We supply leads and connectors to building sites and hire firms, mostly for concrete vibrators fed by frequency converters.
We need an industrial pin-and-sleeve plug to IEC 60309, 32 A, three phases and earth, that an electrician can wire on site.

1. Supply: 32 A continuous, up to 500 V, 100 to 300 Hz, coded green. Temperature rise 50 K at most. It must stand 2,500 V for one minute, with at least 8 mm over any surface between poles.
2. Our sockets take a shroud 57.3 mm outside, at least 49.7 mm inside and 46 mm deep, with a key at its mouth 6 mm wide and 4.2 mm high. The pins stand 90° apart on a 25 mm circle: three of 6 mm and an earth of 8 mm in line with the key, all 44 to 46 mm long. Earth meets first and parts last.
3. The socket lid's hook must hold the plug in. It drops opposite the key, 51 mm behind the shroud's floor, and reaches to 35 mm from the axis.
4. Cable: rubber-sheathed, 11 to 25 mm across, four flexible cores of 2.5 to 6 mm².
5. A 100 N pull on the cable must not reach the terminals.
6. It is pushed in and pulled out with up to 150 N.
7. IP54 when plugged in.
8. Wiring takes screwdrivers and a cable knife. The cable entry is tightened by hand, in wet gloves. The housing must not open without a tool, and no outside metal may be touched.
9. At most 200 mm long and 400 g, without cable.
10. 50,000 a year over all colour codes. Middle of the market: cost matters, but returns cost us more.

## Design

**What hand, cable and supply ask for**

The push of 150 N arrives at four pins, so I take 37.5 N on each, in both directions. The 100 N on the cable has to end in the housing. A 6 mm pin has 28 mm² and carries 32 A at 1.1 A/mm², so the standard's pin is ample and the heat will come from the terminals and the socket's contacts. The hard needs are the 8 mm between poles in a 25 mm circle, and one cable entry for 11 to 25 mm.

**Two housings on one axis**

A grip split lengthwise would open nicely for wiring, but its seam would run into the cable seal at one end and the front seal at the other, and both crossings would have to keep water out. I choose a round joint instead: a front housing with shroud, key and floor, and a one-piece grip that screws onto it. One standard O-ring, 61 x 2, seals it. The groove is 61.2 mm across and the grip's mouth 64.4, which leaves 1.6 mm for the 2 mm cord, a squeeze of 20%. With the grip off, all terminal screws can be reached from the side. Only the front carries the colour code.

The joint's thread is 64 mm across and 8.2 mm long. With a single start of 2.5 mm pitch it would take 3.3 turns, with the cable already threaded through the grip. Four starts give a lead of 10 mm and 0.8 of a turn. Evenly spaced, they could enter in four positions, and the lid catch has to end opposite the key. I space them at 0, 80, 170 and 280°, so they enter one way only.

A locking screw can be left out after wiring; a sprung slide cannot. An acetal slide in the grip pushes its nose 2 mm into a notch in the flange as the joint closes. The notch is 3 mm wider than the nose, so the nose drops in before the flange is fully tight. A screwdriver through a window draws the slide back 2.9 mm. Its spring, of 0.4 mm stainless wire with 15 coils, has a rate of about 1.1 N/mm: 3 N when locked and 6 N when drawn back.

**Pins shut in, not moulded in**

Pins moulded into the floor would make each shot wait while four inserts are loaded. I leave them loose. Each pin has a hexagonal head, 10 mm across flats and 26 mm long, shut in between the floor and a snapped-in contact carrier. One bar size serves both pins: the 8 mm earth pin still gets a 1 mm shoulder at the flats. The phase pins are 44 mm long and the earth pin 46, which uses the whole range allowed to put earth first.

The carrier's chambers come within 5.6 mm of each other at their front. Heads sitting directly on the floor would have only that between poles. So each head stands on a boss 4 mm high inside its chamber, and the path becomes 4 + 5.6 + 4 = 13.6 mm. Round the wire entries at the rear it is about 13 mm. The shortest path is then in the shroud, between the earth pin and a phase pin: 17.7 - 7 = 10.7 mm.

On a pull, the heads' shoulders bear on the bosses. On a push, the heads bear on the carrier, and snap hooks are a poor place for 150 N. The carrier's side walls therefore end in eight feet over a ledge in the grip. The feet have 0.15 mm of play and the hooks 0.25, so the feet take the load first, at 150 N / 16 mm² = 9 MPa.

Each core enters a 4.5 mm bore and is clamped by two M4 screws with flat points. A point screwed right down leaves about 1 mm² under it, so 2.5 mm² is still clamped.

**A cable from 11 to 25 mm**

The usual rubber bush squeezed by a nut fails on the range. In a 35.6 mm neck with a 25.6 mm bore it has a section of 481 mm²; closed on an 11 mm cable it must fill 900. To end 20 mm long it would have to start at 37, which is 17 mm of nut travel, or more than 11 turns. I separate holding from sealing.

A nylon collet with eight fingers holds. A cone in the gland nut runs on their heels, and 4.65 mm of travel, 3.1 turns, closes the teeth from 22 mm to under 9. The fingers are 35.5 mm long and swing about 12°; at half that length they would swing twice as far and strain their roots at least twice as much. A strong hand gives the nut some 5 N m, which on M42 is about 5 / (0.2 x 0.042) = 600 N of thrust. It runs from the collet's ring into a seat in the neck and back through the neck's thread, so the rest of the grip doesn't feel it.

An EPDM grommet in that seat seals. It has three sleeves of 19, 14 and 10 mm bore, and the electrician cuts it back to the one that stretches over the cable. It seals however tight the nut is.

The nut has a hard nylon core for thread and cone, and a soft skin with scoops and dimples for wet gloves.

**Making and assembling**

At 50,000 a year I mould all the plastic pieces. The front and carrier are flame-retardant PA6 because they touch live metal; grip, collet and nut core are plain PA6. Most drawn walls get about 0.6° of draft. Slides form the outsides of grip and front, and unscrewing cores form the inner threads. The grip's bore narrows toward the neck so that its core draws out at the front. The grommet is pressed rubber. The pins, 200,000 a year, are turned from free-cutting brass. Screws and O-ring are bought.

The screws are started in the pins, the pins go through the floor, and the carrier snaps over their heads; then the O-ring goes on. Spring and slide go into the grip, followed by grommet, collet and nut from the rear. Last, the grip is screwed on until the slide clicks.

**Against the brief**

The model doesn't yet have the changes called for under 1 and 2: it still has the earth pin at 6 h, and the shroud's bore and the pins' lengths on their limits.

1. Pole distance: met, 10.7 mm at the least place. The 2,500 V and the 50 K rise are to be tested; I estimate a loss of 3 W. The coding is missed. An earth in line with the key is the 6 h position, which the standard keeps for 380 to 415 V at 50/60 Hz. The plug fits the sockets described, but keyed so it may be marked only for that supply. For 100 to 300 Hz, the pins, bosses, hook windows and carrier must be turned to 10 h. The sockets described are 6 h as well and won't take a plug so turned, so the buyer must say whether they can change with it. This must be settled before release.
2. Mating face: met at nominal size. The shroud is 57.3 mm outside, and 49.7 inside at the floor, opening to 50.7 at the mouth. It is 46 mm deep, its key 6 mm wide and 4.2 high, and the pins stand 90° apart on a 25 mm circle. The bore and the pins' lengths lie right on their limits, so before release the bore must be drawn slightly wider, the phase pins longer and the earth pin shorter, to leave room for tolerances.
3. Lid catch: position met. It stands 41 mm from the axis, and its rear face 50.5 mm behind the floor, which leaves the hook 0.5 mm of play to drop. That face is square to the axis, because one leaning 12° would tend to lift the hook. Its hold is to be tested.
4. Cores: met by size; the 4.5 mm bore has 16 mm² for a 6 mm² core, and the screws close far enough for 2.5. Cable range: to be tested. A cable over 22 mm has to spread the fingers, and I estimate a push of 70 N at 25 mm. A grommet cut for thick cable can't go back to thin.
5. Cable pull: to be tested. The weak spot is 11 mm cable, where the nut reaches the grip before the teeth are fully loaded. Each 0.1 mm of travel is worth some 14 N of hold there, and moulding tolerances can take 0.2 mm. With a rim of 1.5 mm on the nut's core, and so 4.5 mm of travel, I estimate 115 N, which that loss would cut to 87 N. The rim is therefore 1.35 mm: 115 + 21 = 136 N, and 136 - 28 = 108 N at the worst tolerances. There is little more to gain this way, as the heels then stand within 0.1 mm of the cone's small end. Sheath and nylon also relax in time, which these sums leave out; if a pull on a plug wired some weeks earlier shows less than 100 N, the collet needs longer teeth.
6. Plugging force: met by calculation, 9 MPa at the feet on a push and about 2 MPa on the earth pin's boss on a pull, where moist PA6 yields at about 40.
7. IP54: to be tested.
8. Wiring tools: met. Opening: met, the housing opens only with a screwdriver, though the gland nut comes off by hand. Outside metal: met; the slide's spring shows in its window, but about 2.4 mm down a 5 mm slot, out of a finger's reach, and insulated from the poles. Grip in wet gloves: to be tested.
9. Size and mass: met, 177 mm and 347 g.
10. Volume: met by the processes chosen; 50,000 a year is some 200 a working day, one shift for a single-cavity mould even at two minutes a shot. Cost: not costed; moulds, pieces and assembly have to be priced before release.

design.py (build123d, millimetres) builds the pieces and their assembly, and ends with product, the parts list, where each made piece names the folder of its shop programs. Its other words: bodies: what moves as one, the first standing still; joins: how the copies of a body hold; joints: a tree, each at 0 in the pose drawn; after: joints that move first; stops: copies that meet at the end of a range; followers: pushed along until they touch; springs: their two ends; order: each copy with the way it comes from, and how far; show: about six seconds of the product at work; stands: false if it is held, hung or bolted down; comes_out: pulls right out; limbs: a latch, tab or flap that bends as part of its piece; yearly: how many are made in a year; spec: the ratings, loads, sizes and flows of such a product; tools: tool points with their payload.

FILE: design.py
"""Industrial plug, IEC 60309, 32 A, 3P+E, IP54. Its axis is z, with the pins up and the key toward +x."""
from functools import cache
from math import cos, degrees, hypot, radians, sqrt, tan

from build123d import *


DRAFT, SHUT_DRAFT = 0.6, 4  # degrees: on walls, and on edges where the halves of a mould shut on each other
PLAY = 0.2  # between moulded pieces

# Mating face: IEC 60309-2, 32 A, 3P+E, earth in line with the key (6 h; green plugs usually have it at 10 h)
SHROUD_D, SHROUD_BORE, SHROUD_L = 57.3, 49.7, 46
KEY_W, KEY_H, KEY_L = 6, 4.2, 15.5
KEY_R, KEY_PAD, KEY_WEB = 2, 2.5, 3  # its outer edges, the pad at each end, and the web between them
PIN_CIRCLE, PHASE_D, EARTH_D = 25, 6, 8
PHASE_L, EARTH_L = 44, 46  # over the floor: the earth pin meets first and parts last
POLES = 4

# Front housing: z = 0 is the flange's rear face
FLANGE_D, FLANGE_T = 80, 3.5
MOUTH_Z = FLANGE_T + SHROUD_L
SHROUD_LABEL = (12.5, 40.5, 0.6)  # from, to, depth
SPIGOT_D, SPIGOT_BORE, SPIGOT_L, THREAD_Z = 64, 57.4, 13, -4.8
SPIGOT_PITCH, SPIGOT_STARTS = 2.5, (0, 80, 170, 280)  # a quick thread; its starts are unevenly spaced, so it enters one way only
SPIGOT_LEAD = SPIGOT_PITCH * len(SPIGOT_STARTS)
BOSS_D, BOSS_H = 10.4, 4  # under each pin's head; they give 13 of creepage between poles
OPEN_TRAVEL = 36  # until the carrier is clear of the grip
ORING_BORE, ORING_CORD, ORING_Z = 61, 2, -2.6
GROOVE_D, GROOVE_W = 61.2, 2.7

# Pins: z = 0 is the shoulder, on its boss; the screws are toward +y
HEAD_AF, HEAD_L = 10, 26
PIN_FLOOR_Z = BOSS_H + FLANGE_T
WIRE_D, WIRE_DEPTH, WIRE_OFFSET = 4.5, 16.5, 1.5  # for flexible cores of 2.5 to 6 mm2
SCREW_D, SCREW_PITCH, SCREW_L, SCREW_ZS = 4, 0.7, 10, (-13.5, -22)
POINT_D, COUNTERSINK_D = 2.5, 4.4  # the screw's flat point (ISO 4753 FL), and its hole's mouth
POINT_L = (SCREW_D - POINT_D) / 2
# Under the screw's head: with the bore open, and with the point down in the empty bore, which leaves 1 mm2 under it
SCREW_OPEN = SCREW_L - WIRE_OFFSET + sqrt(WIRE_D**2 - POINT_D**2) / 2
SCREW_SHUT = SCREW_L - WIRE_OFFSET - sqrt(WIRE_D**2 - SCREW_D**2) / 2 - POINT_L
NOSE_R, ROOT_R, HEAD_CHAMFER = 2.2, 0.4, 1
PHASE_TIP_D, EARTH_TIP_D = PHASE_D - 2 * NOSE_R, 6  # the flat at the end of each nose

# Contact carrier: z = 0 is its front face
CARRIER_WALL, PLATE_T, SLOT_W, GUARD_R = 1.8, 2.5, 8.4, 22
CARRIER_R, FOOT_R = SPIGOT_BORE / 2 - PLAY, 30.2  # its plate, and the feet that stand on the grip's ledge
END_PLAY, SNAP_PLAY = 0.15, 0.25  # behind the heads and the feet; behind the barbs
CHAMBER_Z, INSTEP_Z = -BOSS_H - HEAD_L - END_PLAY, -SPIGOT_L - 0.5
HOOK_W, HOOK_T, HOOK_Z, HOOK_RAMP, BARB, WINDOW_AT = 9, 1.2, -10.5, 3, 0.8, 17

# Grip: z = 0 is the collar's front face
COLLAR_D, COLLAR_L, SHOULDER_Z = 79.6, 14.5, -24
COLLAR_LABEL = (-10, -1.5, 0.5)
GRIP_L, WALL = 95, 3
BEAD_D, BEAD_Z = 59.4, -88.5
COLLAR_THREAD_Z, LEDGE_Z, LEDGE_R = -15, -18, 29  # the thread's end, and the ledge that backs the carrier
# z; radius on the catch's side and on the key's side; the bore's radius on these sides
GRIP_ROWS = [(-14, 33.5, 34.1, 29.1, 29.6), (-21, 33.4, 32.6, 28.9, 28.5), (-28, 33.2, 29.8, 28.8, 26.8), (-35, 32.9, 28.5, 28.7, 25.9),
             (-43, 32.4, 28.2, 28.5, 25.6), (-53, 31.8, 28.8, 28.1, 25.5), (-63, 30.9, 29.6, 27.5, 25.4), (-73, 29.7, 29.9, 26.6, 25.3),
             (-83, 28.5, 29.2, 25.5, 25.2), (-92, 27.8, 28, 24.8, 25)]
# The two sunk bands on one side: angle from the key; z of the rear edge; z of the front edge
REAR_BAND = [(0, -87, -80.5), (16, -86.5, -79.5), (32, -84, -77), (48, -79.5, -72.5), (64, -73, -65), (80, -63, -54), (96, -49, -38)]
FRONT_BAND = [(91, -65.5, -52.5), (97, -60, -47.5), (103, -54.5, -42.5), (109, -49, -36.5), (115, -43.5, -29), (122, -37.5, -22),
              (131, -32, -19.5), (142, -28, -19), (154, -25.5, -19), (167, -24.5, -19), (180, -24, -19)]
REAR_BAND_DEPTHS, FRONT_BAND_DEPTHS = (1.5, 1.4), (1, 0.4)  # at the rear and the front edge
# The border of the sunk, dimpled panel, as x and z; its rear part runs in the rear band
PANEL_BORDER = [(-7, -21), (-10.5, -25), (-10, -30), (-7, -36.5), (-3, -43.5), (1.5, -51), (6, -58.5), (13, -69), (20, -76.5), (31, -85.5)]
PANEL_DEPTH, PANEL_BEVEL_Y = 0.6, 28.5  # beyond this y the border slopes
DIMPLE_BALL, DIMPLE_DEPTH = 0.95, 0.3
PANEL_Z, PANEL_ROWS, PANEL_ROW = -24.5, 33, 1.7  # first row, count, spacing
PANEL_ANGLE, PANEL_STEP = 114, 6.5  # degrees to each side of the key, and between dimples
# The catch for the socket's lid, as x and z
CATCH = [(-30, -22), (-32.5, -23), (-41, -41), (-41, -47), (-34, -47), (-30.8, -58), (-30, -58)]  # its rear face is square, so as not to lift the hook
CATCH_FIELD = [(-33.6, -27.5), (-39.8, -41.5), (-39.8, -45.9), (-33.6, -45.9)]
CATCH_POCKET = [(-33.9, -32), (-39.2, -42), (-39.2, -45.2), (-33.9, -45.2)]
CATCH_W, CATCH_FIELD_W, CATCH_WEB = 6, 5, 2
BLOCK_W, BLOCK_L, BLOCK_X, BLOCK_END_X = 12, 30, 40.5, 39
COLLAR_RIBS, RIB_W, POCKET_RADII, POCKET_DEPTH = 9, 1.6, (35.2, 37.4), 13
CORING_W, CORINGS = 7.5, [(30, WALL - BLOCK_L), (-29.7, -50)]  # behind block and catch, to this x and z, inside the thread's crests
NECK_D, NECK_PITCH, NECK_BORE, NECK_L = 42, 1.5, 35.6, 17  # the fine thread leaves the collet's heels room to spread
CABLE_HOLE = 25.6  # into nut and seal, for cable of 11 to 25
SEAT_Z, SEAT_T, SEAT_HOLE = -83, 2.5, 29.6  # the wall that seats the collet and carries the cable seal
DOG_W, DOG_H = 3.6, 1.5  # on the seat; they keep the collet from turning with the nut

# Locking slide, in the grip's coordinates
SLIDE_X, SLIDE_W, SLIDE_T, SLIDE_L = 35.7, 8.2, 3, 17
SLIDE_NOSE, SLIDE_TRAVEL = 2, 2.9
NOTCH_W, NOTCH_DEPTH = SLIDE_W + 3, SLIDE_NOSE + PLAY  # wide, so that the nose drops in and the flange can still be drawn tight
TONGUE_W, TONGUE_T, TONGUE_L, TONGUE_Z, TONGUE_BARB = 3.6, 1.2, 10, -3, 1.3
WINDOW_W, WINDOW_L = 5, 16
SLIDE_GATE_Z, SLIDE_GATE_L, GATE_SINK = -14.5, 2.5, 0.5
SPRING_D, SPRING_WIRE, SPRING_COILS, SPRING_FREE, SPRING_FITTED = 2.8, 0.4, 15, 14, 11

# Gland nut: z = 0 is the skin's front face
NUT_GAP, NUT_L, NUT_D = 6, 26.5, 55.4
NUT_TAPER, NUT_CROWN, NUT_SIDE_L, NUT_END_D = 0.13, 400, 20, 38  # the side's slope, radius and length; the flat end
RIM_D, CORE_RIM = 54, 1.35  # the core's black rim, which stops the nut: a thicker one would leave 11 mm cable too loose
CORE_D, CORE_END_D, CORE_CHAMFER, SKIN_END = 50.4, 44.2, 3.5, 1.5
CONE_Z, CONE_SLOPE = -24, 35  # the cone that closes the collet: its small end, and degrees to the end face
NUT_THREAD_Z = CONE_Z + (NECK_D - CABLE_HOLE) / 2 * tan(radians(CONE_SLOPE))
SCOOPS, SCOOP_AT, SCOOP_Z = 5, -88, -0.5  # count; angle and height of the first one's point
SCOOP_SPREAD, SCOOP_BEVEL = (-32, 21), 24  # degrees: its two sides to the axis, and their slope
SCOOP_FLOOR, SCOOP_R = [(28.8, 0), (23.8, -7.5), (23.5, -NUT_L)], 12  # radius and z; the round at its deepest place
SCOOP_SKIN = 1  # left over the core
NUT_DIMPLE_Z, NUT_ROWS, NUT_ROW, NUT_DIMPLES = -1.8, 13, 1.5, 11  # first row, count, spacing; dimples from scoop to scoop
NUT_TRAVEL = (NUT_GAP - CORE_RIM - NECK_L, NUT_GAP - CORE_RIM)

# Cable seal and collet: z = 0 is the seat in the grip's neck
SLEEVE_BORES = (19, 14, 10)  # the seal is cut back to the step that suits the cable: 20 to 25, 15 to 20 or 11 to 15
SLEEVE_L, SLEEVE_T = 3.5, 1.4
CUFF_L, SEAL_SQUEEZE = 4, 0.4
COLLET_D, COLLET_BORE, COLLET_L, ROOT_Z = 35, 32.2, 42, -6.5
FINGERS, FINGER_ROOT_W, FINGER_TIP_W, FINGER_SWING = 8, 9, 3, 12
FLEX_Z, STIFF_Z, STIFF_R = -15, -20, 14  # each finger bends near its root, and is thick toward its heel to bear the nut's thrust
HEEL_R, HEEL_Z, HEEL_ROUND, HEEL_RAMP = 19.5, -36.75, 1, 5  # the nut's cone bears on each finger's heel
TOOTH_R, TOOTH_STEP, TOOTH_PITCH, TOOTH_LEAD = 11, 0.2, 1.5, 1.5  # the teeth close to under 9 across, and a cable over 22 spreads them
TOOTH_Z = TOOTH_LEAD - COLLET_L
COLLET_INSIDE = [(COLLET_BORE / 2 + 0.4, 0), (COLLET_BORE / 2, -1), (COLLET_BORE / 2 - 0.15, FLEX_Z), (STIFF_R, STIFF_Z), (STIFF_R - 0.15, HEEL_Z),
                 (TOOTH_R + 2 * TOOTH_STEP, TOOTH_Z + 2 * TOOTH_PITCH), (TOOTH_R + TOOTH_STEP, TOOTH_Z + 2 * TOOTH_PITCH),
                 (TOOTH_R + TOOTH_STEP, TOOTH_Z + TOOTH_PITCH), (TOOTH_R, TOOTH_Z + TOOTH_PITCH), (TOOTH_R, TOOTH_Z)]

# Heights in the product
NUT_Z = NUT_L
JOINT_Z = NUT_Z + NUT_GAP + GRIP_L
GLAND_Z = JOINT_Z + SEAT_Z

UP, DOWN = (Align.CENTER, Align.CENTER, Align.MIN), (Align.CENTER, Align.CENTER, Align.MAX)


def lean(length, angle=DRAFT):
    """How far a drafted face leans over this length."""
    return length * tan(radians(angle))


def turned(points, rounds=None):
    """A body of revolution from (radius, z) corners; rounds gives a radius by the corner's number."""
    with BuildPart(mode=Mode.PRIVATE) as body:
        with BuildSketch(Plane.XZ) as outline:
            Polygon(*points, align=None)
            for corner, radius in (rounds or {}).items():
                fillet(outline.vertices().sort_by_distance((*points[corner], 0))[0], radius)
        revolve(axis=Axis.Z)
    return body.part


def label_recess(diameter, z0, z1, depth):
    """A shallow field opposite the key that runs out to both sides."""
    with BuildPart(mode=Mode.PRIVATE) as recess:
        with BuildSketch(Plane.XY.offset(z0)):
            with Locations((-diameter / 2, 0)):
                Rectangle(diameter / 2, diameter)
            with Locations((8 * depth, 0)):
                Circle(diameter / 2 + 7 * depth, mode=Mode.SUBTRACT)
        extrude(amount=z1 - z0)
    return recess.part


def dimple_at(point, normal):
    """Where the ball lies that sinks a dimple at this point of a face."""
    return Plane(point + normal * (DIMPLE_BALL - DIMPLE_DEPTH), x_dir=normal, z_dir=normal.cross(Vector(0, 0, 1))).location


def make_front_housing():
    flange, shroud, spigot = FLANGE_D / 2, SHROUD_D / 2, SPIGOT_D / 2
    with BuildPart() as front:
        # Flange, with a tab over the slide's block
        with BuildSketch():
            Circle(flange)
            with Locations((BLOCK_X - 3.5, 0)):
                RectangleRounded(8, BLOCK_W, 2)
        extrude(amount=FLANGE_T - 0.3)
        fillet(front.edges().filter_by(Plane.XY), 0.4)
        # Shroud, on a foot that gives the flange its draft
        add(turned([(0, 0), (flange - 1, 0), (flange - 1, FLANGE_T - 0.3), (shroud, FLANGE_T), (shroud, MOUTH_Z), (SHROUD_BORE / 2 + lean(SHROUD_L), MOUTH_Z),
                    (SHROUD_BORE / 2, FLANGE_T), (0, FLANGE_T)], {3: 0.6, 4: 0.7, 5: 0.7, 6: 0.5}))
        add(label_recess(SHROUD_D, *SHROUD_LABEL), mode=Mode.SUBTRACT)
        # Key: two rounded pads, with a recess in each side that runs out to its outer face
        with BuildSketch(Plane.XY.offset(MOUTH_Z)) as key:
            with Locations((shroud + KEY_H / 2 - 1, 0)):
                Rectangle(KEY_H + 2, KEY_W)
            fillet(key.vertices().group_by(Axis.X)[-1], KEY_R)
        extrude(amount=-KEY_L)
        with BuildSketch(Plane.XY.offset(MOUTH_Z - KEY_PAD)):
            with Locations((shroud, 0)):
                Rectangle(2 * KEY_H, 2 * KEY_W)
                Rectangle(2 * KEY_H, KEY_WEB, mode=Mode.SUBTRACT)
            Circle(shroud, mode=Mode.SUBTRACT)
        extrude(amount=2 * KEY_PAD - KEY_L, mode=Mode.SUBTRACT)
        # Notch for the slide's nose
        with Locations((SLIDE_X, 0)):
            Box(SLIDE_T + 2 * PLAY, NOTCH_W, NOTCH_DEPTH, align=UP, mode=Mode.SUBTRACT)
        # Threaded spigot with the O-ring's groove and windows for the carrier's hooks
        top, bottom = ORING_Z + GROOVE_W / 2, ORING_Z - GROOVE_W / 2
        add(turned([(SPIGOT_BORE / 2, 0), (spigot, 0), (spigot, top), (GROOVE_D / 2, top), (GROOVE_D / 2, bottom), (spigot, bottom),
                    (spigot, 0.6 - SPIGOT_L), (spigot - 0.6, -SPIGOT_L), (SPIGOT_BORE / 2 + lean(SPIGOT_L), -SPIGOT_L)]))
        with Locations((0, 0, HOOK_Z - SNAP_PLAY)), PolarLocations(0, POLES), Locations((WINDOW_AT, WINDOW_AT)):
            Box(spigot, spigot, HOOK_RAMP + 0.7, align=Align.MIN, mode=Mode.SUBTRACT)
        # Bosses that reach into the carrier's chambers, and holes for the pins
        for place, diameter in zip(PolarLocations(PIN_CIRCLE / 2, POLES).locations, (EARTH_D, PHASE_D, PHASE_D, PHASE_D)):
            with Locations(Pos(0, 0, -BOSS_H) * place):
                Cone(BOSS_D / 2, BOSS_D / 2 + lean(BOSS_H), BOSS_H, align=UP)
                Cylinder(diameter / 2 + 0.08, BOSS_H + FLANGE_T, align=UP, mode=Mode.SUBTRACT)
                Cone(diameter / 2 + ROOT_R, diameter / 2, 0.5, align=UP, mode=Mode.SUBTRACT)
    return front.part


def nose_length(diameter, tip):
    """From the pin's end to where the nose's radius runs into the shank."""
    return sqrt(NOSE_R**2 - (NOSE_R - (diameter - tip) / 2)**2)


def make_pin(diameter, length, tip):
    """A contact pin from hexagon bar; the flats of its terminal head stop it turning."""
    corner, end = HEAD_AF / 2 / cos(radians(30)), PIN_FLOOR_Z + length
    with BuildPart() as pin:
        with BuildSketch():
            RegularPolygon(corner, 6)
        extrude(amount=-HEAD_L)
        add(turned([(0, 0), (corner + 1, 0), (corner + 1, HEAD_CHAMFER + 1 - HEAD_L), (corner - HEAD_CHAMFER, -HEAD_L), (0, -HEAD_L)]), mode=Mode.INTERSECT)
        # Shank and nose
        with BuildSketch(Plane.XZ) as shank:
            with BuildLine():
                nose = RadiusArc((tip / 2, end), (diameter / 2, end - nose_length(diameter, tip)), NOSE_R)
                Polyline(nose @ 1, (diameter / 2, 0), (corner - 1, 0), (corner - 1, -1), (0, -1), (0, end), nose @ 0)
            make_face()
            fillet(shank.vertices().sort_by_distance((diameter / 2, 0, 0))[0], ROOT_R)
        revolve(axis=Axis.Z)
        # Bore for the core and two tapped holes
        point = WIRE_D / 2 / tan(radians(59))
        with Locations((0, -WIRE_OFFSET, -HEAD_L)):
            add(turned([(0, 0), (WIRE_D / 2, 0), (WIRE_D / 2, WIRE_DEPTH), (0, WIRE_DEPTH + point)]), mode=Mode.SUBTRACT)
        with Locations(*[Pos(0, HEAD_AF / 2, z) * Rot(-90, 0, 0) for z in SCREW_ZS]):
            CounterSinkHole(SCREW_D / 2, COUNTERSINK_D / 2, HEAD_AF / 2 + WIRE_OFFSET, 90)
    return pin.part


def make_phase_pin():
    return make_pin(PHASE_D, PHASE_L, PHASE_TIP_D)


def make_earth_pin():
    return make_pin(EARTH_D, EARTH_L, EARTH_TIP_D)


def make_terminal_screw():
    """M4 x 10 with an ISO 7045 head and a flat point."""
    with BuildPart() as screw:
        add(turned([(0, -SCREW_L), (POINT_D / 2, -SCREW_L), (SCREW_D / 2, POINT_L - SCREW_L), (SCREW_D / 2, 0), (4, 0), (4, 1.4), (2.45, 3.1), (0, 3.1)]))
        with BuildSketch(Plane.XY.offset(3.1)):
            Rectangle(4.2, 1)
            Rectangle(1, 4.2)
        extrude(amount=-2, mode=Mode.SUBTRACT)
    return screw.part


def chambers(grow, z0, z1):
    """The four hexagonal chambers with their screw slots, grown by a wall and drafted toward the front."""
    with BuildPart(mode=Mode.PRIVATE) as room:
        with BuildSketch(Plane.XY.offset(z0)):
            with Locations((PIN_CIRCLE / 2, 0)):
                RegularPolygon(HEAD_AF / 2 + PLAY / 2 + grow, 6, major_radius=False, rotation=30)
                Rectangle(SPIGOT_D / 2 - PIN_CIRCLE / 2, SLOT_W + 2 * grow, align=(Align.MIN, Align.CENTER))
        one = extrude(amount=z1 - z0, taper=-DRAFT, mode=Mode.PRIVATE)
        with PolarLocations(0, POLES):
            add(one)
    return room.part


def hook_zones():
    """Where the carrier's hooks stand: between the poles."""
    with BuildPart(mode=Mode.PRIVATE) as zones:
        with BuildSketch():
            with PolarLocations(SPIGOT_BORE / 2, POLES, start_angle=180 / POLES):
                Rectangle(HOOK_W, HOOK_W)
        extrude(amount=HOOK_Z, taper=SHUT_DRAFT)
    return zones.part


def chamber_outline():
    """What bounds the chambers' side walls: their edges lean out to the feet, and in again behind them."""
    sole, rear = LEDGE_Z + END_PLAY, CHAMBER_Z - CARRIER_WALL
    return turned([(0, 0), (CARRIER_R - lean(-INSTEP_Z, SHUT_DRAFT), 0), (CARRIER_R, INSTEP_Z), (FOOT_R + lean(INSTEP_Z - sole, SHUT_DRAFT), INSTEP_Z),
                   (FOOT_R, sole), (CARRIER_R - 1.5, sole), (GUARD_R, rear), (0, rear)])


def over_feet():
    """The room in front of the carrier's feet, for which its plate is cut back."""
    with BuildPart(mode=Mode.PRIVATE) as room:
        with BuildSketch():
            with PolarLocations(FOOT_R, POLES):
                Rectangle(SLOT_W + 2 * CARRIER_WALL, SLOT_W + 4 * CARRIER_WALL)
        extrude(amount=INSTEP_Z, taper=SHUT_DRAFT)
        add(chamber_outline(), mode=Mode.SUBTRACT)
    return room.part


def make_contact_carrier():
    rim, tube = CARRIER_R, (PIN_CIRCLE - HEAD_AF) / 2 - 0.5
    with BuildPart() as carrier:
        # Plate with snap hooks, which hold the carrier while the plug is open
        add(turned([(rim - HOOK_T - 1, -PLATE_T), (rim, -PLATE_T), (rim + 0.1, HOOK_Z + HOOK_RAMP), (rim + PLAY + BARB, HOOK_Z + 0.6),
                    (rim + PLAY + BARB, HOOK_Z), (rim - HOOK_T, HOOK_Z), (rim - HOOK_T - 0.2, -PLATE_T - 0.8)]))
        add(hook_zones(), mode=Mode.INTERSECT)
        Cylinder(rim, PLATE_T, align=DOWN)
        add(over_feet(), mode=Mode.SUBTRACT)
        # Chambers, whose side walls end in feet that pass the plugging force to the grip
        with BuildPart():
            add(chambers(CARRIER_WALL, CHAMBER_Z - CARRIER_WALL, -PLATE_T))
            add(chamber_outline(), mode=Mode.INTERSECT)
        # A tube ties them together
        length = CARRIER_WALL - CHAMBER_Z - PLATE_T
        with Locations((0, 0, -PLATE_T)):
            Cone(tube, tube + lean(length), length, align=DOWN)
            Cone(tube - 1.6, tube - 1.6 - lean(length), length, align=DOWN, mode=Mode.SUBTRACT)
        add(chambers(0, CHAMBER_Z, 0), mode=Mode.SUBTRACT)
        # Funnels for the cores
        with Locations((0, 0, CHAMBER_Z)), PolarLocations(PIN_CIRCLE / 2 - WIRE_OFFSET, POLES):
            Cone(WIRE_D / 2 + 1.3, WIRE_D / 2 + 0.1, CARRIER_WALL, align=DOWN, mode=Mode.SUBTRACT)
    return carrier.part


def grip_loft(rows):
    """A smooth body through circles, each given as z and its reach toward -x and +x."""
    with BuildPart(mode=Mode.PRIVATE) as body:
        for z, back, belly in rows:
            with BuildSketch(Plane.XY.offset(z)):
                with Locations(Pos((belly - back) / 2, 0) * Rot(0, 0, 180)):
                    Circle((belly + back) / 2)
        loft()
    return body.part


@cache
def grip_body(sunk=0):
    return grip_loft([(z, back - sunk, belly - sunk) for z, back, belly, *_ in GRIP_ROWS])


def grip_bore(grow=0):
    return grip_loft([(z, back + grow, belly + grow) for z, *_, back, belly in GRIP_ROWS])


def on_grip(angle, z, sunk=0):
    """The point of the grip's plain body at this angle and height, and its normal."""
    return grip_body(sunk).find_intersection_points(Axis((COLLAR_D, 0, z), (-1, 0, 0)).located(Rot(0, 0, angle)))[0]


def band(rows, depths):
    """What is cut away for a sunk band with bevelled edges."""
    with BuildPart(mode=Mode.PRIVATE) as cutter:
        for angle, rear, front in rows:
            r0, r1 = (hypot(*tuple(on_grip(angle, z)[0])[:2]) for z in (rear, front))
            with BuildSketch(Plane.XZ.rotated((0, 0, angle))):
                Polygon((r0 + 1.5, rear - 1.5), (r0 - depths[0], rear + depths[0]), (r1 - depths[1], front - depths[1]), (r1 + 1.5, front + 1.5), align=None)
        loft()
    return cutter.part


def panel_outline():
    with BuildSketch(Plane.XZ, mode=Mode.PRIVATE) as outline:
        with BuildLine():
            border = Spline(*PANEL_BORDER)
            Polyline(border @ 1, (COLLAR_D / 2, PANEL_BORDER[-1][1]), (COLLAR_D / 2, PANEL_BORDER[0][1]), border @ 0)
        make_face()
    return outline.sketch.face()


def rear_band_edge(angle):
    """The z of the rear band's front edge."""
    (a0, _, z0), (a1, _, z1) = sorted(REAR_BAND, key=lambda row: abs(row[0] - angle))[:2]
    return z0 + (z1 - z0) * (angle - a0) / (a1 - a0)


def panel_dimples():
    """Staggered rows over the panel, clear of its border, the rear band and the slide's block."""
    places, outline = [], panel_outline()
    for row in range(PANEL_ROWS):
        z = PANEL_Z - row * PANEL_ROW
        for step in range(int(PANEL_ANGLE / PANEL_STEP) + 1):
            angle = (step + row % 2 / 2) * PANEL_STEP
            in_panel = outline.is_inside((on_grip(angle, z)[0].X - 0.5, 0, z))
            if in_panel and (angle > REAR_BAND[-1][0] + 2 or z > rear_band_edge(angle + 1) + 1.2) and (angle > 15 or z < -BLOCK_L - 1.5):
                places += [dimple_at(*on_grip(side, z, PANEL_DEPTH)) for side in {angle, -angle}]
    return places


def dogs(grow):
    """Pointed lugs on the seat, between the fingers; grown, they are the collet's notches."""
    with BuildPart(mode=Mode.PRIVATE) as ring:
        with BuildSketch(Plane.YZ.offset(COLLET_BORE / 2 + 0.5 - 5 * grow)):
            Polygon((DOG_W / 2 + grow, 0), (0.3 + grow / 2, -DOG_H - grow), (-0.3 - grow / 2, -DOG_H - grow), (-DOG_W / 2 - grow, 0), align=None)
        dog = extrude(amount=3, dir=(1, 0, 0), mode=Mode.PRIVATE)
        with PolarLocations(0, FINGERS, start_angle=180 / FINGERS):
            add(dog)
    return ring.part


def slide_channel():
    """The room for the locking slide and, behind it, for its spring."""
    with BuildPart(mode=Mode.PRIVATE) as channel:
        with BuildSketch(Plane.XY.offset(-SLIDE_L - SLIDE_TRAVEL)):
            with Locations((SLIDE_X, 0)):
                Rectangle(SLIDE_T + 2 * PLAY, SLIDE_W + 2 * PLAY)
        extrude(amount=SLIDE_L + SLIDE_TRAVEL, taper=-DRAFT)
        with Locations((SLIDE_X, 0, -SLIDE_L - SLIDE_TRAVEL)):
            Cone(SPRING_D / 2 + 0.18, SPRING_D / 2 + 0.28, SPRING_FITTED - SLIDE_TRAVEL, align=DOWN)
        # A slot across the spring's pocket keeps the block's wall even
        with BuildSketch(Plane.XY.offset(-SLIDE_L - SPRING_FITTED)):
            with Locations((SLIDE_X, 0)):
                Rectangle(SPRING_D / 2, SLIDE_W - 1.2)
        extrude(amount=SPRING_FITTED - SLIDE_TRAVEL, taper=-DRAFT)
    return channel.part


def make_grip():
    collar, bead, neck, mouth = COLLAR_D / 2, BEAD_D / 2, NECK_D / 2, SPIGOT_D / 2
    floor, end = WALL - GRIP_L, -GRIP_L - NECK_L
    with BuildPart() as grip:
        add(grip_body())
        # Sunk panel and bands
        with BuildPart(mode=Mode.SUBTRACT):
            extrude(panel_outline(), amount=PANEL_BEVEL_Y, both=True)
            for side in (-1, 1):
                extrude(Pos(0, side * PANEL_BEVEL_Y) * panel_outline(), amount=2 * WALL, dir=(-1, side, 0))
            add(grip_body(PANEL_DEPTH), mode=Mode.SUBTRACT)
        add(band([(-angle, *zs) for angle, *zs in REAR_BAND[:0:-1]] + REAR_BAND, REAR_BAND_DEPTHS), mode=Mode.SUBTRACT)
        add(band(FRONT_BAND + [(360 - angle, *zs) for angle, *zs in FRONT_BAND[-2::-1]], FRONT_BAND_DEPTHS), mode=Mode.SUBTRACT)
        # Collar, and the bead and neck at the rear
        add(turned([(0, 0), (collar, 0), (collar - 0.5, -COLLAR_L), (collar - 10.5, SHOULDER_Z - 1), (0, SHOULDER_Z - 1)], {1: 0.4, 2: 4}))
        add(label_recess(COLLAR_D, *COLLAR_LABEL), mode=Mode.SUBTRACT)
        add(turned([(0, BEAD_Z + 1), (bead - 2.7, BEAD_Z + 1), (bead, BEAD_Z - 3), (bead - 0.6, -GRIP_L), (neck, -GRIP_L), (neck, end + 0.6), (neck - 0.6, end), (0, end)], {2: 1.5, 3: 1, 4: 0.6}))
        # Catch for the socket's lid, with a stepped pocket in each side
        with BuildSketch(Plane.XZ) as catch:
            Polygon(*CATCH, align=None)
            fillet(catch.vertices().group_by(Axis.X)[0], 1)
        extrude(amount=CATCH_W / 2, both=True, taper=2)
        for corners, width in ((CATCH_FIELD, CATCH_FIELD_W), (CATCH_POCKET, CATCH_WEB)):
            with BuildSketch(Plane.XZ.offset(width / 2)):
                Polygon(*corners, align=None)
            pocket = extrude(amount=CATCH_W / 2, dir=(0, -1, 0), mode=Mode.SUBTRACT)
            mirror(pocket, Plane.XZ, mode=Mode.SUBTRACT)
        # Block of the locking slide
        for z, x in ((0, BLOCK_X), (2 - BLOCK_L, BLOCK_END_X), (-BLOCK_L, BLOCK_END_X - 1.2)):
            with BuildSketch(Plane.XY.offset(z)) as block:
                Polygon((27, -BLOCK_W / 2 - 0.3), (x, -BLOCK_W / 2), (x, BLOCK_W / 2), (27, BLOCK_W / 2 + 0.3), align=None)
                fillet(block.vertices().group_by(Axis.X)[-1], 2)
        loft(ruled=True)
        # Bore, and the threaded mouth with its ledge
        add(grip_bore(), mode=Mode.SUBTRACT)
        add(turned([(0, 0), (mouth + 0.7, 0), (mouth + PLAY, -1), (mouth + PLAY, THREAD_Z + 0.3), (mouth, THREAD_Z), (mouth, COLLAR_THREAD_Z),
                    (FOOT_R + 2 * PLAY, LEDGE_Z), (0, LEDGE_Z)]), mode=Mode.SUBTRACT)
        # The neck's bore, with the collet's seat and the seal's hole
        bore, hole = NECK_BORE / 2, SEAT_HOLE / 2
        add(turned([(0, floor), (neck - 0.4, floor), (neck - 0.6, SEAT_Z + SEAT_T), (0, SEAT_Z + SEAT_T)]))
        add(turned([(0, end), (bore + 0.9, end), (bore + 0.5, end + 1), (bore, SEAT_Z), (hole, SEAT_Z),
                    (hole + lean(SEAT_T), SEAT_Z + SEAT_T), (0, SEAT_Z + SEAT_T)]), mode=Mode.SUBTRACT)
        add(Pos(0, 0, SEAT_Z) * dogs(0))
        # Pockets that keep the walls of collar, block and catch even
        inner, outer = POCKET_RADII
        with BuildPart(mode=Mode.SUBTRACT):
            add(turned([(inner, 0), (outer, 0), (outer - 0.2, -POCKET_DEPTH), (inner + 0.2, -POCKET_DEPTH - 2.5)]))
            for width, count in ((RIB_W, COLLAR_RIBS), (BLOCK_W, 1)):
                with BuildSketch(Plane.YZ):
                    Trapezoid(width + 0.5, POCKET_DEPTH + 3, 89, align=(Align.CENTER, Align.MAX))
                rib = extrude(amount=collar, mode=Mode.PRIVATE)
                with PolarLocations(0, count):
                    add(rib, mode=Mode.SUBTRACT)
        for x, z in CORINGS:
            with BuildSketch(Plane.XY.offset(z)), Locations((x / 2, 0)):
                Rectangle(abs(x), CORING_W)
            extrude(amount=LEDGE_Z - z, taper=-DRAFT, mode=Mode.SUBTRACT)
        # Channel and window of the slide
        add(slide_channel(), mode=Mode.SUBTRACT)
        with Locations((SLIDE_X, 0, TONGUE_Z)):
            Box(BLOCK_X - SLIDE_X, WINDOW_W, WINDOW_L, align=(Align.MIN, Align.CENTER, Align.MAX), mode=Mode.SUBTRACT)
        with Locations(*panel_dimples()):
            Sphere(DIMPLE_BALL, mode=Mode.SUBTRACT)
    return grip.part


def make_locking_slide():
    face = SLIDE_T / 2
    with BuildPart() as slide:
        with Locations((0, 0, SLIDE_NOSE)):
            Box(SLIDE_T, SLIDE_W, SLIDE_NOSE + SLIDE_L, align=DOWN)
        with Locations((0, 0, TONGUE_Z + 1)):
            Box(SLIDE_T, TONGUE_W + 2, TONGUE_L + 1, align=DOWN, mode=Mode.SUBTRACT)
        # Sprung tongue, whose barb stands in the window
        with BuildSketch(Plane.XZ):
            Polygon((face - TONGUE_T, TONGUE_Z), (face + TONGUE_BARB, TONGUE_Z), (face + TONGUE_BARB, TONGUE_Z - 0.6), (face, TONGUE_Z - 3.5),
                    (face, TONGUE_Z - TONGUE_L), (face - TONGUE_T, TONGUE_Z - TONGUE_L), align=None)
        extrude(amount=TONGUE_W / 2, both=True)
        # Slot for a screwdriver
        with Locations((face, 0, 2 - SLIDE_L)):
            Box(2.4, WINDOW_W - 0.6, 1.2, mode=Mode.SUBTRACT)
        # Pocket that keeps the gate off the channel's wall
        with Locations((0, SLIDE_W / 2, SLIDE_GATE_Z)):
            Box(SLIDE_T, 2 * GATE_SINK, SLIDE_GATE_L, mode=Mode.SUBTRACT)
    return slide.part


def make_slide_spring():
    with BuildPart() as spring:
        Cylinder(SPRING_D / 2, SPRING_FITTED, align=UP)
        Cylinder(SPRING_D / 2 - SPRING_WIRE, SPRING_FITTED, align=UP, mode=Mode.SUBTRACT)
    return spring.part


def finger_zones():
    """Where the collet's tapered fingers stand."""
    with BuildPart(mode=Mode.PRIVATE) as zones:
        with BuildSketch(Plane.YZ.offset(TOOTH_R - 0.5)):
            Polygon((FINGER_ROOT_W / 2, ROOT_Z), (FINGER_TIP_W / 2, -COLLET_L), (-FINGER_TIP_W / 2, -COLLET_L), (-FINGER_ROOT_W / 2, ROOT_Z), align=None)
        zone = extrude(amount=HEEL_R - TOOTH_R + 1, dir=(1, 0, 0), mode=Mode.PRIVATE)
        with PolarLocations(0, FINGERS):
            add(zone)
    return zones.part


def make_collet():
    """Its ring stands on the grip's seat; the nut's cone runs on the heels of its fingers and closes their teeth on the cable's sheath."""
    with BuildPart() as collet:
        with BuildSketch(Plane.XZ):
            with BuildLine():
                heel = CenterArc((HEEL_R - HEEL_ROUND, HEEL_Z), HEEL_ROUND, -60, 85)
                Polyline(heel @ 1, (COLLET_D / 2 + 0.3, HEEL_Z + HEEL_RAMP), (COLLET_D / 2, 0), *COLLET_INSIDE, (TOOTH_R + TOOTH_LEAD, -COLLET_L), heel @ 0)
            make_face()
        revolve(axis=Axis.Z)
        # What stays is the ring and the tapered fingers
        with BuildPart(mode=Mode.INTERSECT):
            Cylinder(COLLET_D / 2 + 1, -ROOT_Z, align=DOWN)
            add(finger_zones())
        add(dogs(PLAY), mode=Mode.SUBTRACT)
    return collet.part


def seal_steps():
    """The stepped funnel inside the cable seal, as radius and z."""
    corners = [(CABLE_HOLE / 2, SEAT_T + 1.5)]
    for bore in SLEEVE_BORES:
        r, z = corners[-1]
        corners += [(bore / 2, z + r - bore / 2 + length) for length in (0, SLEEVE_L)]
    return corners


def make_cable_seal():
    """A stepped grommet, buttoned into the grip's seat; its last sleeve is stretched round the sheath, and its cuff keeps the collet in place."""
    hole, waist, cuff = CABLE_HOLE / 2, SEAT_HOLE / 2 + SEAL_SQUEEZE, COLLET_BORE / 2 + SEAL_SQUEEZE
    outside = [(r + SLEEVE_T, z + SLEEVE_T / 2) for r, z in seal_steps()]
    with BuildPart() as seal:
        add(turned([(hole, -1), (hole + 1.5, -CUFF_L), (cuff - 0.8, -CUFF_L), (cuff, 1 - CUFF_L), (cuff, -DOG_H), (cuff - PLAY, 0),
                    (waist, 0), (waist, SEAT_T), (waist + 0.4, SEAT_T + PLAY), (waist + 0.4, SEAT_T + 0.7), *outside, *seal_steps()[::-1]]))
    return seal.part


def scoops(under=0):
    """What is cut away for the nut's pointed scoops: bevelled sides, and a hollow floor that dives from the point and runs out at the rear."""
    point, rear = SCOOP_Z + 2 * under, -NUT_L - 5
    with BuildPart(mode=Mode.PRIVATE) as cutter:
        with BuildSketch(Plane.YZ.offset(NUT_D / 2)):
            Polygon((0, point), *[(lean(point - rear, spread), rear) for spread in SCOOP_SPREAD], align=None)
        wedge = extrude(amount=(NECK_D - NUT_D) / 2, taper=SCOOP_BEVEL, mode=Mode.PRIVATE)
        with PolarLocations(0, SCOOPS, start_angle=SCOOP_AT):
            add(wedge)
        Cylinder(NUT_D, NUT_L, align=DOWN, mode=Mode.INTERSECT)
        add(turned([(0, 0), *[(r - under, z) for r, z in SCOOP_FLOOR], (0, -NUT_L)], {2: SCOOP_R}), mode=Mode.SUBTRACT)
    return cutter.part


def nut_core_outside():
    """The hard core's rim and cone, with hollows under the scoops that key the skin."""
    end, corner = SKIN_END - NUT_L, CORE_END_D / 2
    with BuildPart(mode=Mode.PRIVATE) as core:
        add(turned([(0, CORE_RIM), (RIM_D / 2, CORE_RIM), (RIM_D / 2, 0), (CORE_D / 2, 0), (corner + 0.7, end + CORE_CHAMFER + 0.7),
                    (corner - CORE_CHAMFER, end), (0, end)], {1: 0.5, 4: 3, 5: 1}))
        add(scoops(SCOOP_SKIN), mode=Mode.SUBTRACT)
    return core.part


def make_nut_core():
    neck, hole = NECK_D / 2, CABLE_HOLE / 2
    with BuildPart() as core:
        add(nut_core_outside())
        # Thread, cone and cable hole
        add(turned([(0, CORE_RIM), (neck + 0.8, CORE_RIM), (neck, CORE_RIM - 0.8), (neck, NUT_THREAD_Z), (hole, CONE_Z), (hole, -NUT_L), (0, -NUT_L)]), mode=Mode.SUBTRACT)
    return core.part


def nut_radius(z):
    return NUT_D / 2 + NUT_TAPER * z - z * z / (2 * NUT_CROWN)


def make_nut_skin():
    hole, edge = CABLE_HOLE / 2, 0.5
    with BuildPart() as skin:
        with BuildSketch(Plane.XZ):
            with BuildLine():
                side = Spline(*[(nut_radius(z), z) for z in (-edge, -NUT_SIDE_L / 2, -NUT_SIDE_L)])
                end = TangentArc(side @ 1, (NUT_END_D / 2, -NUT_L), tangent=side % 1)
                Polyline(end @ 1, (hole + 2 * edge, -NUT_L), (hole, 2 * edge - NUT_L), (hole, 0), (NUT_D / 2 - edge, 0), side @ 0)
            make_face()
        revolve(axis=Axis.Z)
        add(scoops(), mode=Mode.SUBTRACT)
        # Staggered dimples from scoop to scoop
        places, sector = [], 360 / SCOOPS
        for row in range(NUT_ROWS):
            z = NUT_DIMPLE_Z - row * NUT_ROW
            left, right = (degrees(lean(SCOOP_Z - z, spread) / (NUT_D / 2)) for spread in SCOOP_SPREAD)
            angles = [(step + 0.25 + row % 2 / 2) * sector / NUT_DIMPLES for step in range(NUT_DIMPLES)]
            place = dimple_at(Vector(nut_radius(z), 0, z), Vector(1, 0, z / NUT_CROWN - NUT_TAPER).normalized())
            places += [Rot(0, 0, SCOOP_AT + k * sector + angle) * place for k in range(SCOOPS)
                       for angle in angles if right + 1.5 < angle < sector + left - 1.5]
        with Locations(*places):
            Sphere(DIMPLE_BALL, mode=Mode.SUBTRACT)
        add(nut_core_outside(), mode=Mode.SUBTRACT)
    return skin.part


def make_oring():
    with BuildPart() as ring:
        Torus((ORING_BORE + ORING_CORD) / 2, ORING_CORD / 2)
    return ring.part


PIN_PLACES = [Rot(0, 0, k * 360 / POLES - 90) * Pos(0, PIN_CIRCLE / 2, JOINT_Z - BOSS_H) for k in range(POLES)]
SCREW_PLACES = [pin * Pos(0, SCREW_OPEN, z) * Rot(-90, 0, 0) for pin in PIN_PLACES for z in SCREW_ZS]

if __name__ == "__main__":
    phase_pin, screw = make_phase_pin(), make_terminal_screw()
    assembly = Compound(children=[
        Pos(0, 0, JOINT_Z) * make_grip(),  # Grip-1
        Pos(0, 0, JOINT_Z) * make_front_housing(),  # Front housing-1
        Pos(0, 0, JOINT_Z) * make_contact_carrier(),  # Contact carrier-1
        PIN_PLACES[0] * make_earth_pin(),  # Earth pin-1
        *[place * phase_pin for place in PIN_PLACES[1:]],  # Phase pin
        *[place * screw for place in SCREW_PLACES],  # Terminal screw
        Pos(0, 0, JOINT_Z + ORING_Z) * make_oring(),  # O-ring-1
        Pos(SLIDE_X, 0, JOINT_Z) * make_locking_slide(),  # Locking slide-1
        Pos(SLIDE_X, 0, JOINT_Z - SLIDE_L - SPRING_FITTED) * make_slide_spring(),  # Slide spring-1
        Pos(0, 0, GLAND_Z) * make_collet(),  # Collet-1
        Pos(0, 0, GLAND_Z) * make_cable_seal(),  # Cable seal-1
        Pos(0, 0, NUT_Z) * make_nut_core(),  # Nut core-1
        Pos(0, 0, NUT_Z) * make_nut_skin(),  # Nut skin-1
    ])


def thread(male, d, pitch, z0, z1, **words):
    return {"male": male, "d": d, "pitch": pitch, "from": [0, 0, z0], "to": [0, 0, z1], **words}


def finger(k):
    """One finger of the collet, which bends inward at its root."""
    turn = Rot(0, 0, k * 360 / FINGERS)
    corners = [(turn * Pos(r, side * (width / 2 + 0.1))).position
               for r, width in ((TOOTH_R - 0.3, FINGER_TIP_W), (HEEL_R + 0.3, FINGER_ROOT_W)) for side in (-1, 1)]
    xs, ys = [c.X for c in corners], [c.Y for c in corners]
    return {"name": f"finger {k + 1}", "of": "Collet-1", "box": [[min(xs), min(ys), -COLLET_L - 1], [max(xs), max(ys), ROOT_Z]],
            "at": (turn * Pos((COLLET_D + COLLET_BORE) / 4, 0, GLAND_Z + ROOT_Z)).position, "axis": turn.y_axis.direction, "range": [0, FINGER_SWING]}


QUICK = {"starts": len(SPIGOT_STARTS), "start_angles": SPIGOT_STARTS}
SPIGOT_THREAD = thread(True, SPIGOT_D, SPIGOT_PITCH, THREAD_Z, -SPIGOT_L, **QUICK)
COLLAR_THREAD = thread(False, SPIGOT_D, SPIGOT_PITCH, THREAD_Z, COLLAR_THREAD_Z, **QUICK)
NECK_THREAD = thread(True, NECK_D, NECK_PITCH, -GRIP_L, -GRIP_L - NECK_L)
NUT_THREAD = thread(False, NECK_D, NECK_PITCH, CORE_RIM, NUT_THREAD_Z)
SCREWS = [f"Terminal screw-{k + 1}" for k in range(len(SCREW_PLACES))]
PINS = ["Earth pin-1", "Phase pin-1", "Phase pin-2", "Phase pin-3"]
SCREW_TURN = [round((SCREW_OPEN - at) / SCREW_PITCH * 360) for at in (HEAD_AF / 2 + SCREW_L + 1, SCREW_SHUT)]  # from right out to shut
NUT_TURN = [travel / NECK_PITCH * 360 for travel in NUT_TRAVEL]
OPEN_TURN = [0, OPEN_TRAVEL / SPIGOT_LEAD * 360]
PLUGGING_N, CABLE_PULL_N = 150, 100
TEETH = [Rot(0, 0, k * 360 / FINGERS) * Pos(TOOTH_R, 0, GLAND_Z + TOOTH_Z + TOOTH_PITCH) for k in range(FINGERS)]
Z = [0, 0, 1]

product = {
    "name": "Industrial plug, IEC 60309, 32 A, 3P+E",
    "yearly": 50000,  # in all colours, which share the tools
    "pieces": {
        "Grip": {"folder": "grip", "material": "PA6", "finish": "#737d84 plastic", "threads": [COLLAR_THREAD, NECK_THREAD]},
        "Front housing": {"folder": "front_housing", "material": "PA6 V0", "finish": "#00793a plastic", "threads": [SPIGOT_THREAD]},
        "Contact carrier": {"folder": "contact_carrier", "material": "PA6 V0", "finish": "black plastic"},
        "Earth pin": {"folder": "earth_pin", "material": "brass C360", "finish": "brass"},
        "Phase pin": {"folder": "phase_pin", "material": "brass C360", "finish": "brass"},
        "Terminal screw": {"bought": f"pan head screw M{SCREW_D}x{SCREW_L}, cross recess, flat point", "material": "steel", "finish": "zinc steel",
                           "threads": [thread(True, SCREW_D, SCREW_PITCH, 0, -SCREW_L)]},
        "O-ring": {"bought": f"ORING {ORING_BORE}x{ORING_CORD}"},
        "Locking slide": {"folder": "locking_slide", "material": "acetal (POM)", "finish": "#2f3d41 plastic"},
        "Slide spring": {"folder": "slide_spring", "material": "stainless steel 304", "finish": "stainless steel"},
        "Collet": {"folder": "collet", "material": "PA6", "finish": "black plastic"},
        "Cable seal": {"folder": "cable_seal", "material": "rubber EPDM", "finish": "black rubber"},
        "Nut core": {"folder": "nut_core", "material": "PA6", "finish": "black plastic", "threads": [NUT_THREAD]},
        "Nut skin": {"folder": "nut_skin", "material": "TPE", "finish": "#2f3d41 plastic"},
    },
    "bodies": {
        "grip": ["Grip-1", "Collet-1", "Cable seal-1"],
        "front": ["Front housing-1", "Contact carrier-1", "O-ring-1", *PINS],
        "slide": ["Locking slide-1"],
        "nut": ["Nut core-1", "Nut skin-1"],
        **{name: [name] for name in SCREWS},
    },
    "joins": [["Contact carrier-1", "Front housing-1", "snap"], ["Nut skin-1", "Nut core-1", "overmould"],
              ["Cable seal-1", "Grip-1", "press"], ["Collet-1", "Cable seal-1", "press"]],
    "joints": [
        {"name": "lock", "type": "slide", "on": "grip", "moves": "slide", "at": [SLIDE_X, 0, JOINT_Z], "axis": [0, 0, -1], "range": [0, SLIDE_TRAVEL]},
        {"name": "open", "type": "screw", "on": "grip", "moves": "front", "at": [0, 0, JOINT_Z], "axis": Z, "pitch": SPIGOT_LEAD,
         "range": OPEN_TURN, "after": {"lock": SLIDE_TRAVEL}, "comes_out": True},
        {"name": "gland", "type": "screw", "on": "grip", "moves": "nut", "at": [0, 0, NUT_Z], "axis": Z, "pitch": NECK_PITCH, "range": NUT_TURN, "comes_out": True},
        *[{"name": f"terminal {k + 1}", "type": "screw", "on": "front", "moves": SCREWS[k], "at": place.position, "axis": -place.z_axis.direction,
           "pitch": SCREW_PITCH, "range": SCREW_TURN, "after": {"lock": SLIDE_TRAVEL, "open": OPEN_TURN[1]}, "comes_out": True}
          for k, place in enumerate(SCREW_PLACES)],
    ],
    "limbs": [*[finger(k) for k in range(FINGERS)],
              {"name": "tongue", "of": "Locking slide-1", "box": [[-SLIDE_T, -TONGUE_W / 2 - 0.5, TONGUE_Z - TONGUE_L], [SLIDE_T, TONGUE_W / 2 + 0.5, TONGUE_Z + 0.5]],
               "at": [SLIDE_X + (SLIDE_T - TONGUE_T) / 2, 0, JOINT_Z + TONGUE_Z - TONGUE_L], "axis": [0, -1, 0], "range": [0, 6.5]}],
    "followers": [{"joint": f"finger {k + 1}", "between": [f"finger {k + 1}", "Nut core-1"], "toward": -1} for k in range(FINGERS)],
    # These are the stops without a cable: once wired, the sheath stops the nut and the cores stop the screws
    "stops": [{"joint": "lock", "at": 0, "between": ["tongue", "Grip-1"]},
              {"joint": "lock", "at": SLIDE_TRAVEL, "between": ["Locking slide-1", "Grip-1"]},
              {"joint": "open", "at": OPEN_TURN[0], "between": ["Front housing-1", "Grip-1"]},
              {"joint": "gland", "at": NUT_TURN[1], "between": ["Nut core-1", "Grip-1"]},
              *[{"joint": f"terminal {k + 1}", "at": SCREW_TURN[1], "between": [name, PINS[k // len(SCREW_ZS)]]} for k, name in enumerate(SCREWS)]],
    "springs": [{"copy": "Slide spring-1", "from": ["grip", [SLIDE_X, 0, JOINT_Z - SLIDE_L - SPRING_FITTED]], "to": ["slide", [SLIDE_X, 0, JOINT_Z - SLIDE_L]]}],
    "order": [
        *[{"group": f"pole {k + 1}", "steps": [{"put": [pin]}, {"put": SCREWS[2 * k:2 * k + 2], "from": place.y_axis.direction, "travel": 12}]}
          for k, (pin, place) in enumerate(zip(PINS, PIN_PLACES))],
        {"group": "front", "steps": [
            {"put": ["Front housing-1"]},
            *[{"put": [f"@pole {k + 1}"], "from": [0, 0, -1], "travel": 65} for k in range(POLES)],
            {"put": ["Contact carrier-1"], "from": [0, 0, -1], "travel": 35},
            {"put": ["O-ring-1"], "from": [0, 0, -1], "travel": 35}]},
        # The skin is moulded over the core, not pushed on
        {"group": "nut", "steps": [{"put": ["Nut core-1"]}, {"put": ["Nut skin-1"], "from": [0, 0, -1], "travel": 30}]},
        {"put": ["Grip-1"]},
        {"put": ["Slide spring-1"], "from": Z, "travel": 32},
        {"put": ["Locking slide-1"], "from": Z, "travel": 20},
        {"put": ["Cable seal-1"], "from": [0, 0, -1], "travel": 55},
        {"put": ["Collet-1"], "from": [0, 0, -1], "travel": 35},
        {"put": ["@nut"], "from": [0, 0, -1], "travel": 30},
        {"put": ["@front"], "from": Z, "travel": OPEN_TRAVEL},
    ],
    "show": [{"move": {"lock": SLIDE_TRAVEL}, "seconds": 0.5}, {"move": {"open": OPEN_TURN[1]}, "seconds": 2},
             {"move": {f"terminal {k + 1}": SCREW_TURN[1] for k in range(len(SCREWS))}, "seconds": 1},
             {"move": {"open": 0}, "seconds": 2}, {"move": {"lock": 0}, "seconds": 0.3}, {"move": {"gland": NUT_TURN[1]}, "seconds": 1.2}],
    "stands": False,
    "spec": {
        "mates": [["Front housing-1", "CEE 32 4 plug"]],
        "swap": {"pull": [0, 0, -1], "grip": "Grip-1", "live": False, "tools": False},
        # Insulation and contacts are rated as the green series, to 500 V and 300 Hz; keyed at 6 h, the plug must be marked 380 to 415 V, 50/60 Hz
        # The fault current holds behind a 32 A fuse, and the IP number when plugged in
        "volts": 500, "amps": 32, "hz": 200, "ka": 10, "watts_lost": 3, "ip": 54, "grams": 347, "size": [82, 80, 177],
        "loads": [*[{"on": pin, "newtons": PLUGGING_N / POLES, "way": [0, 0, -1]} for pin in PINS],
                  *[{"on": "Collet-1", "newtons": CABLE_PULL_N / FINGERS, "way": [0, 0, -1], "at": tooth.position} for tooth in TEETH]],
    },
}
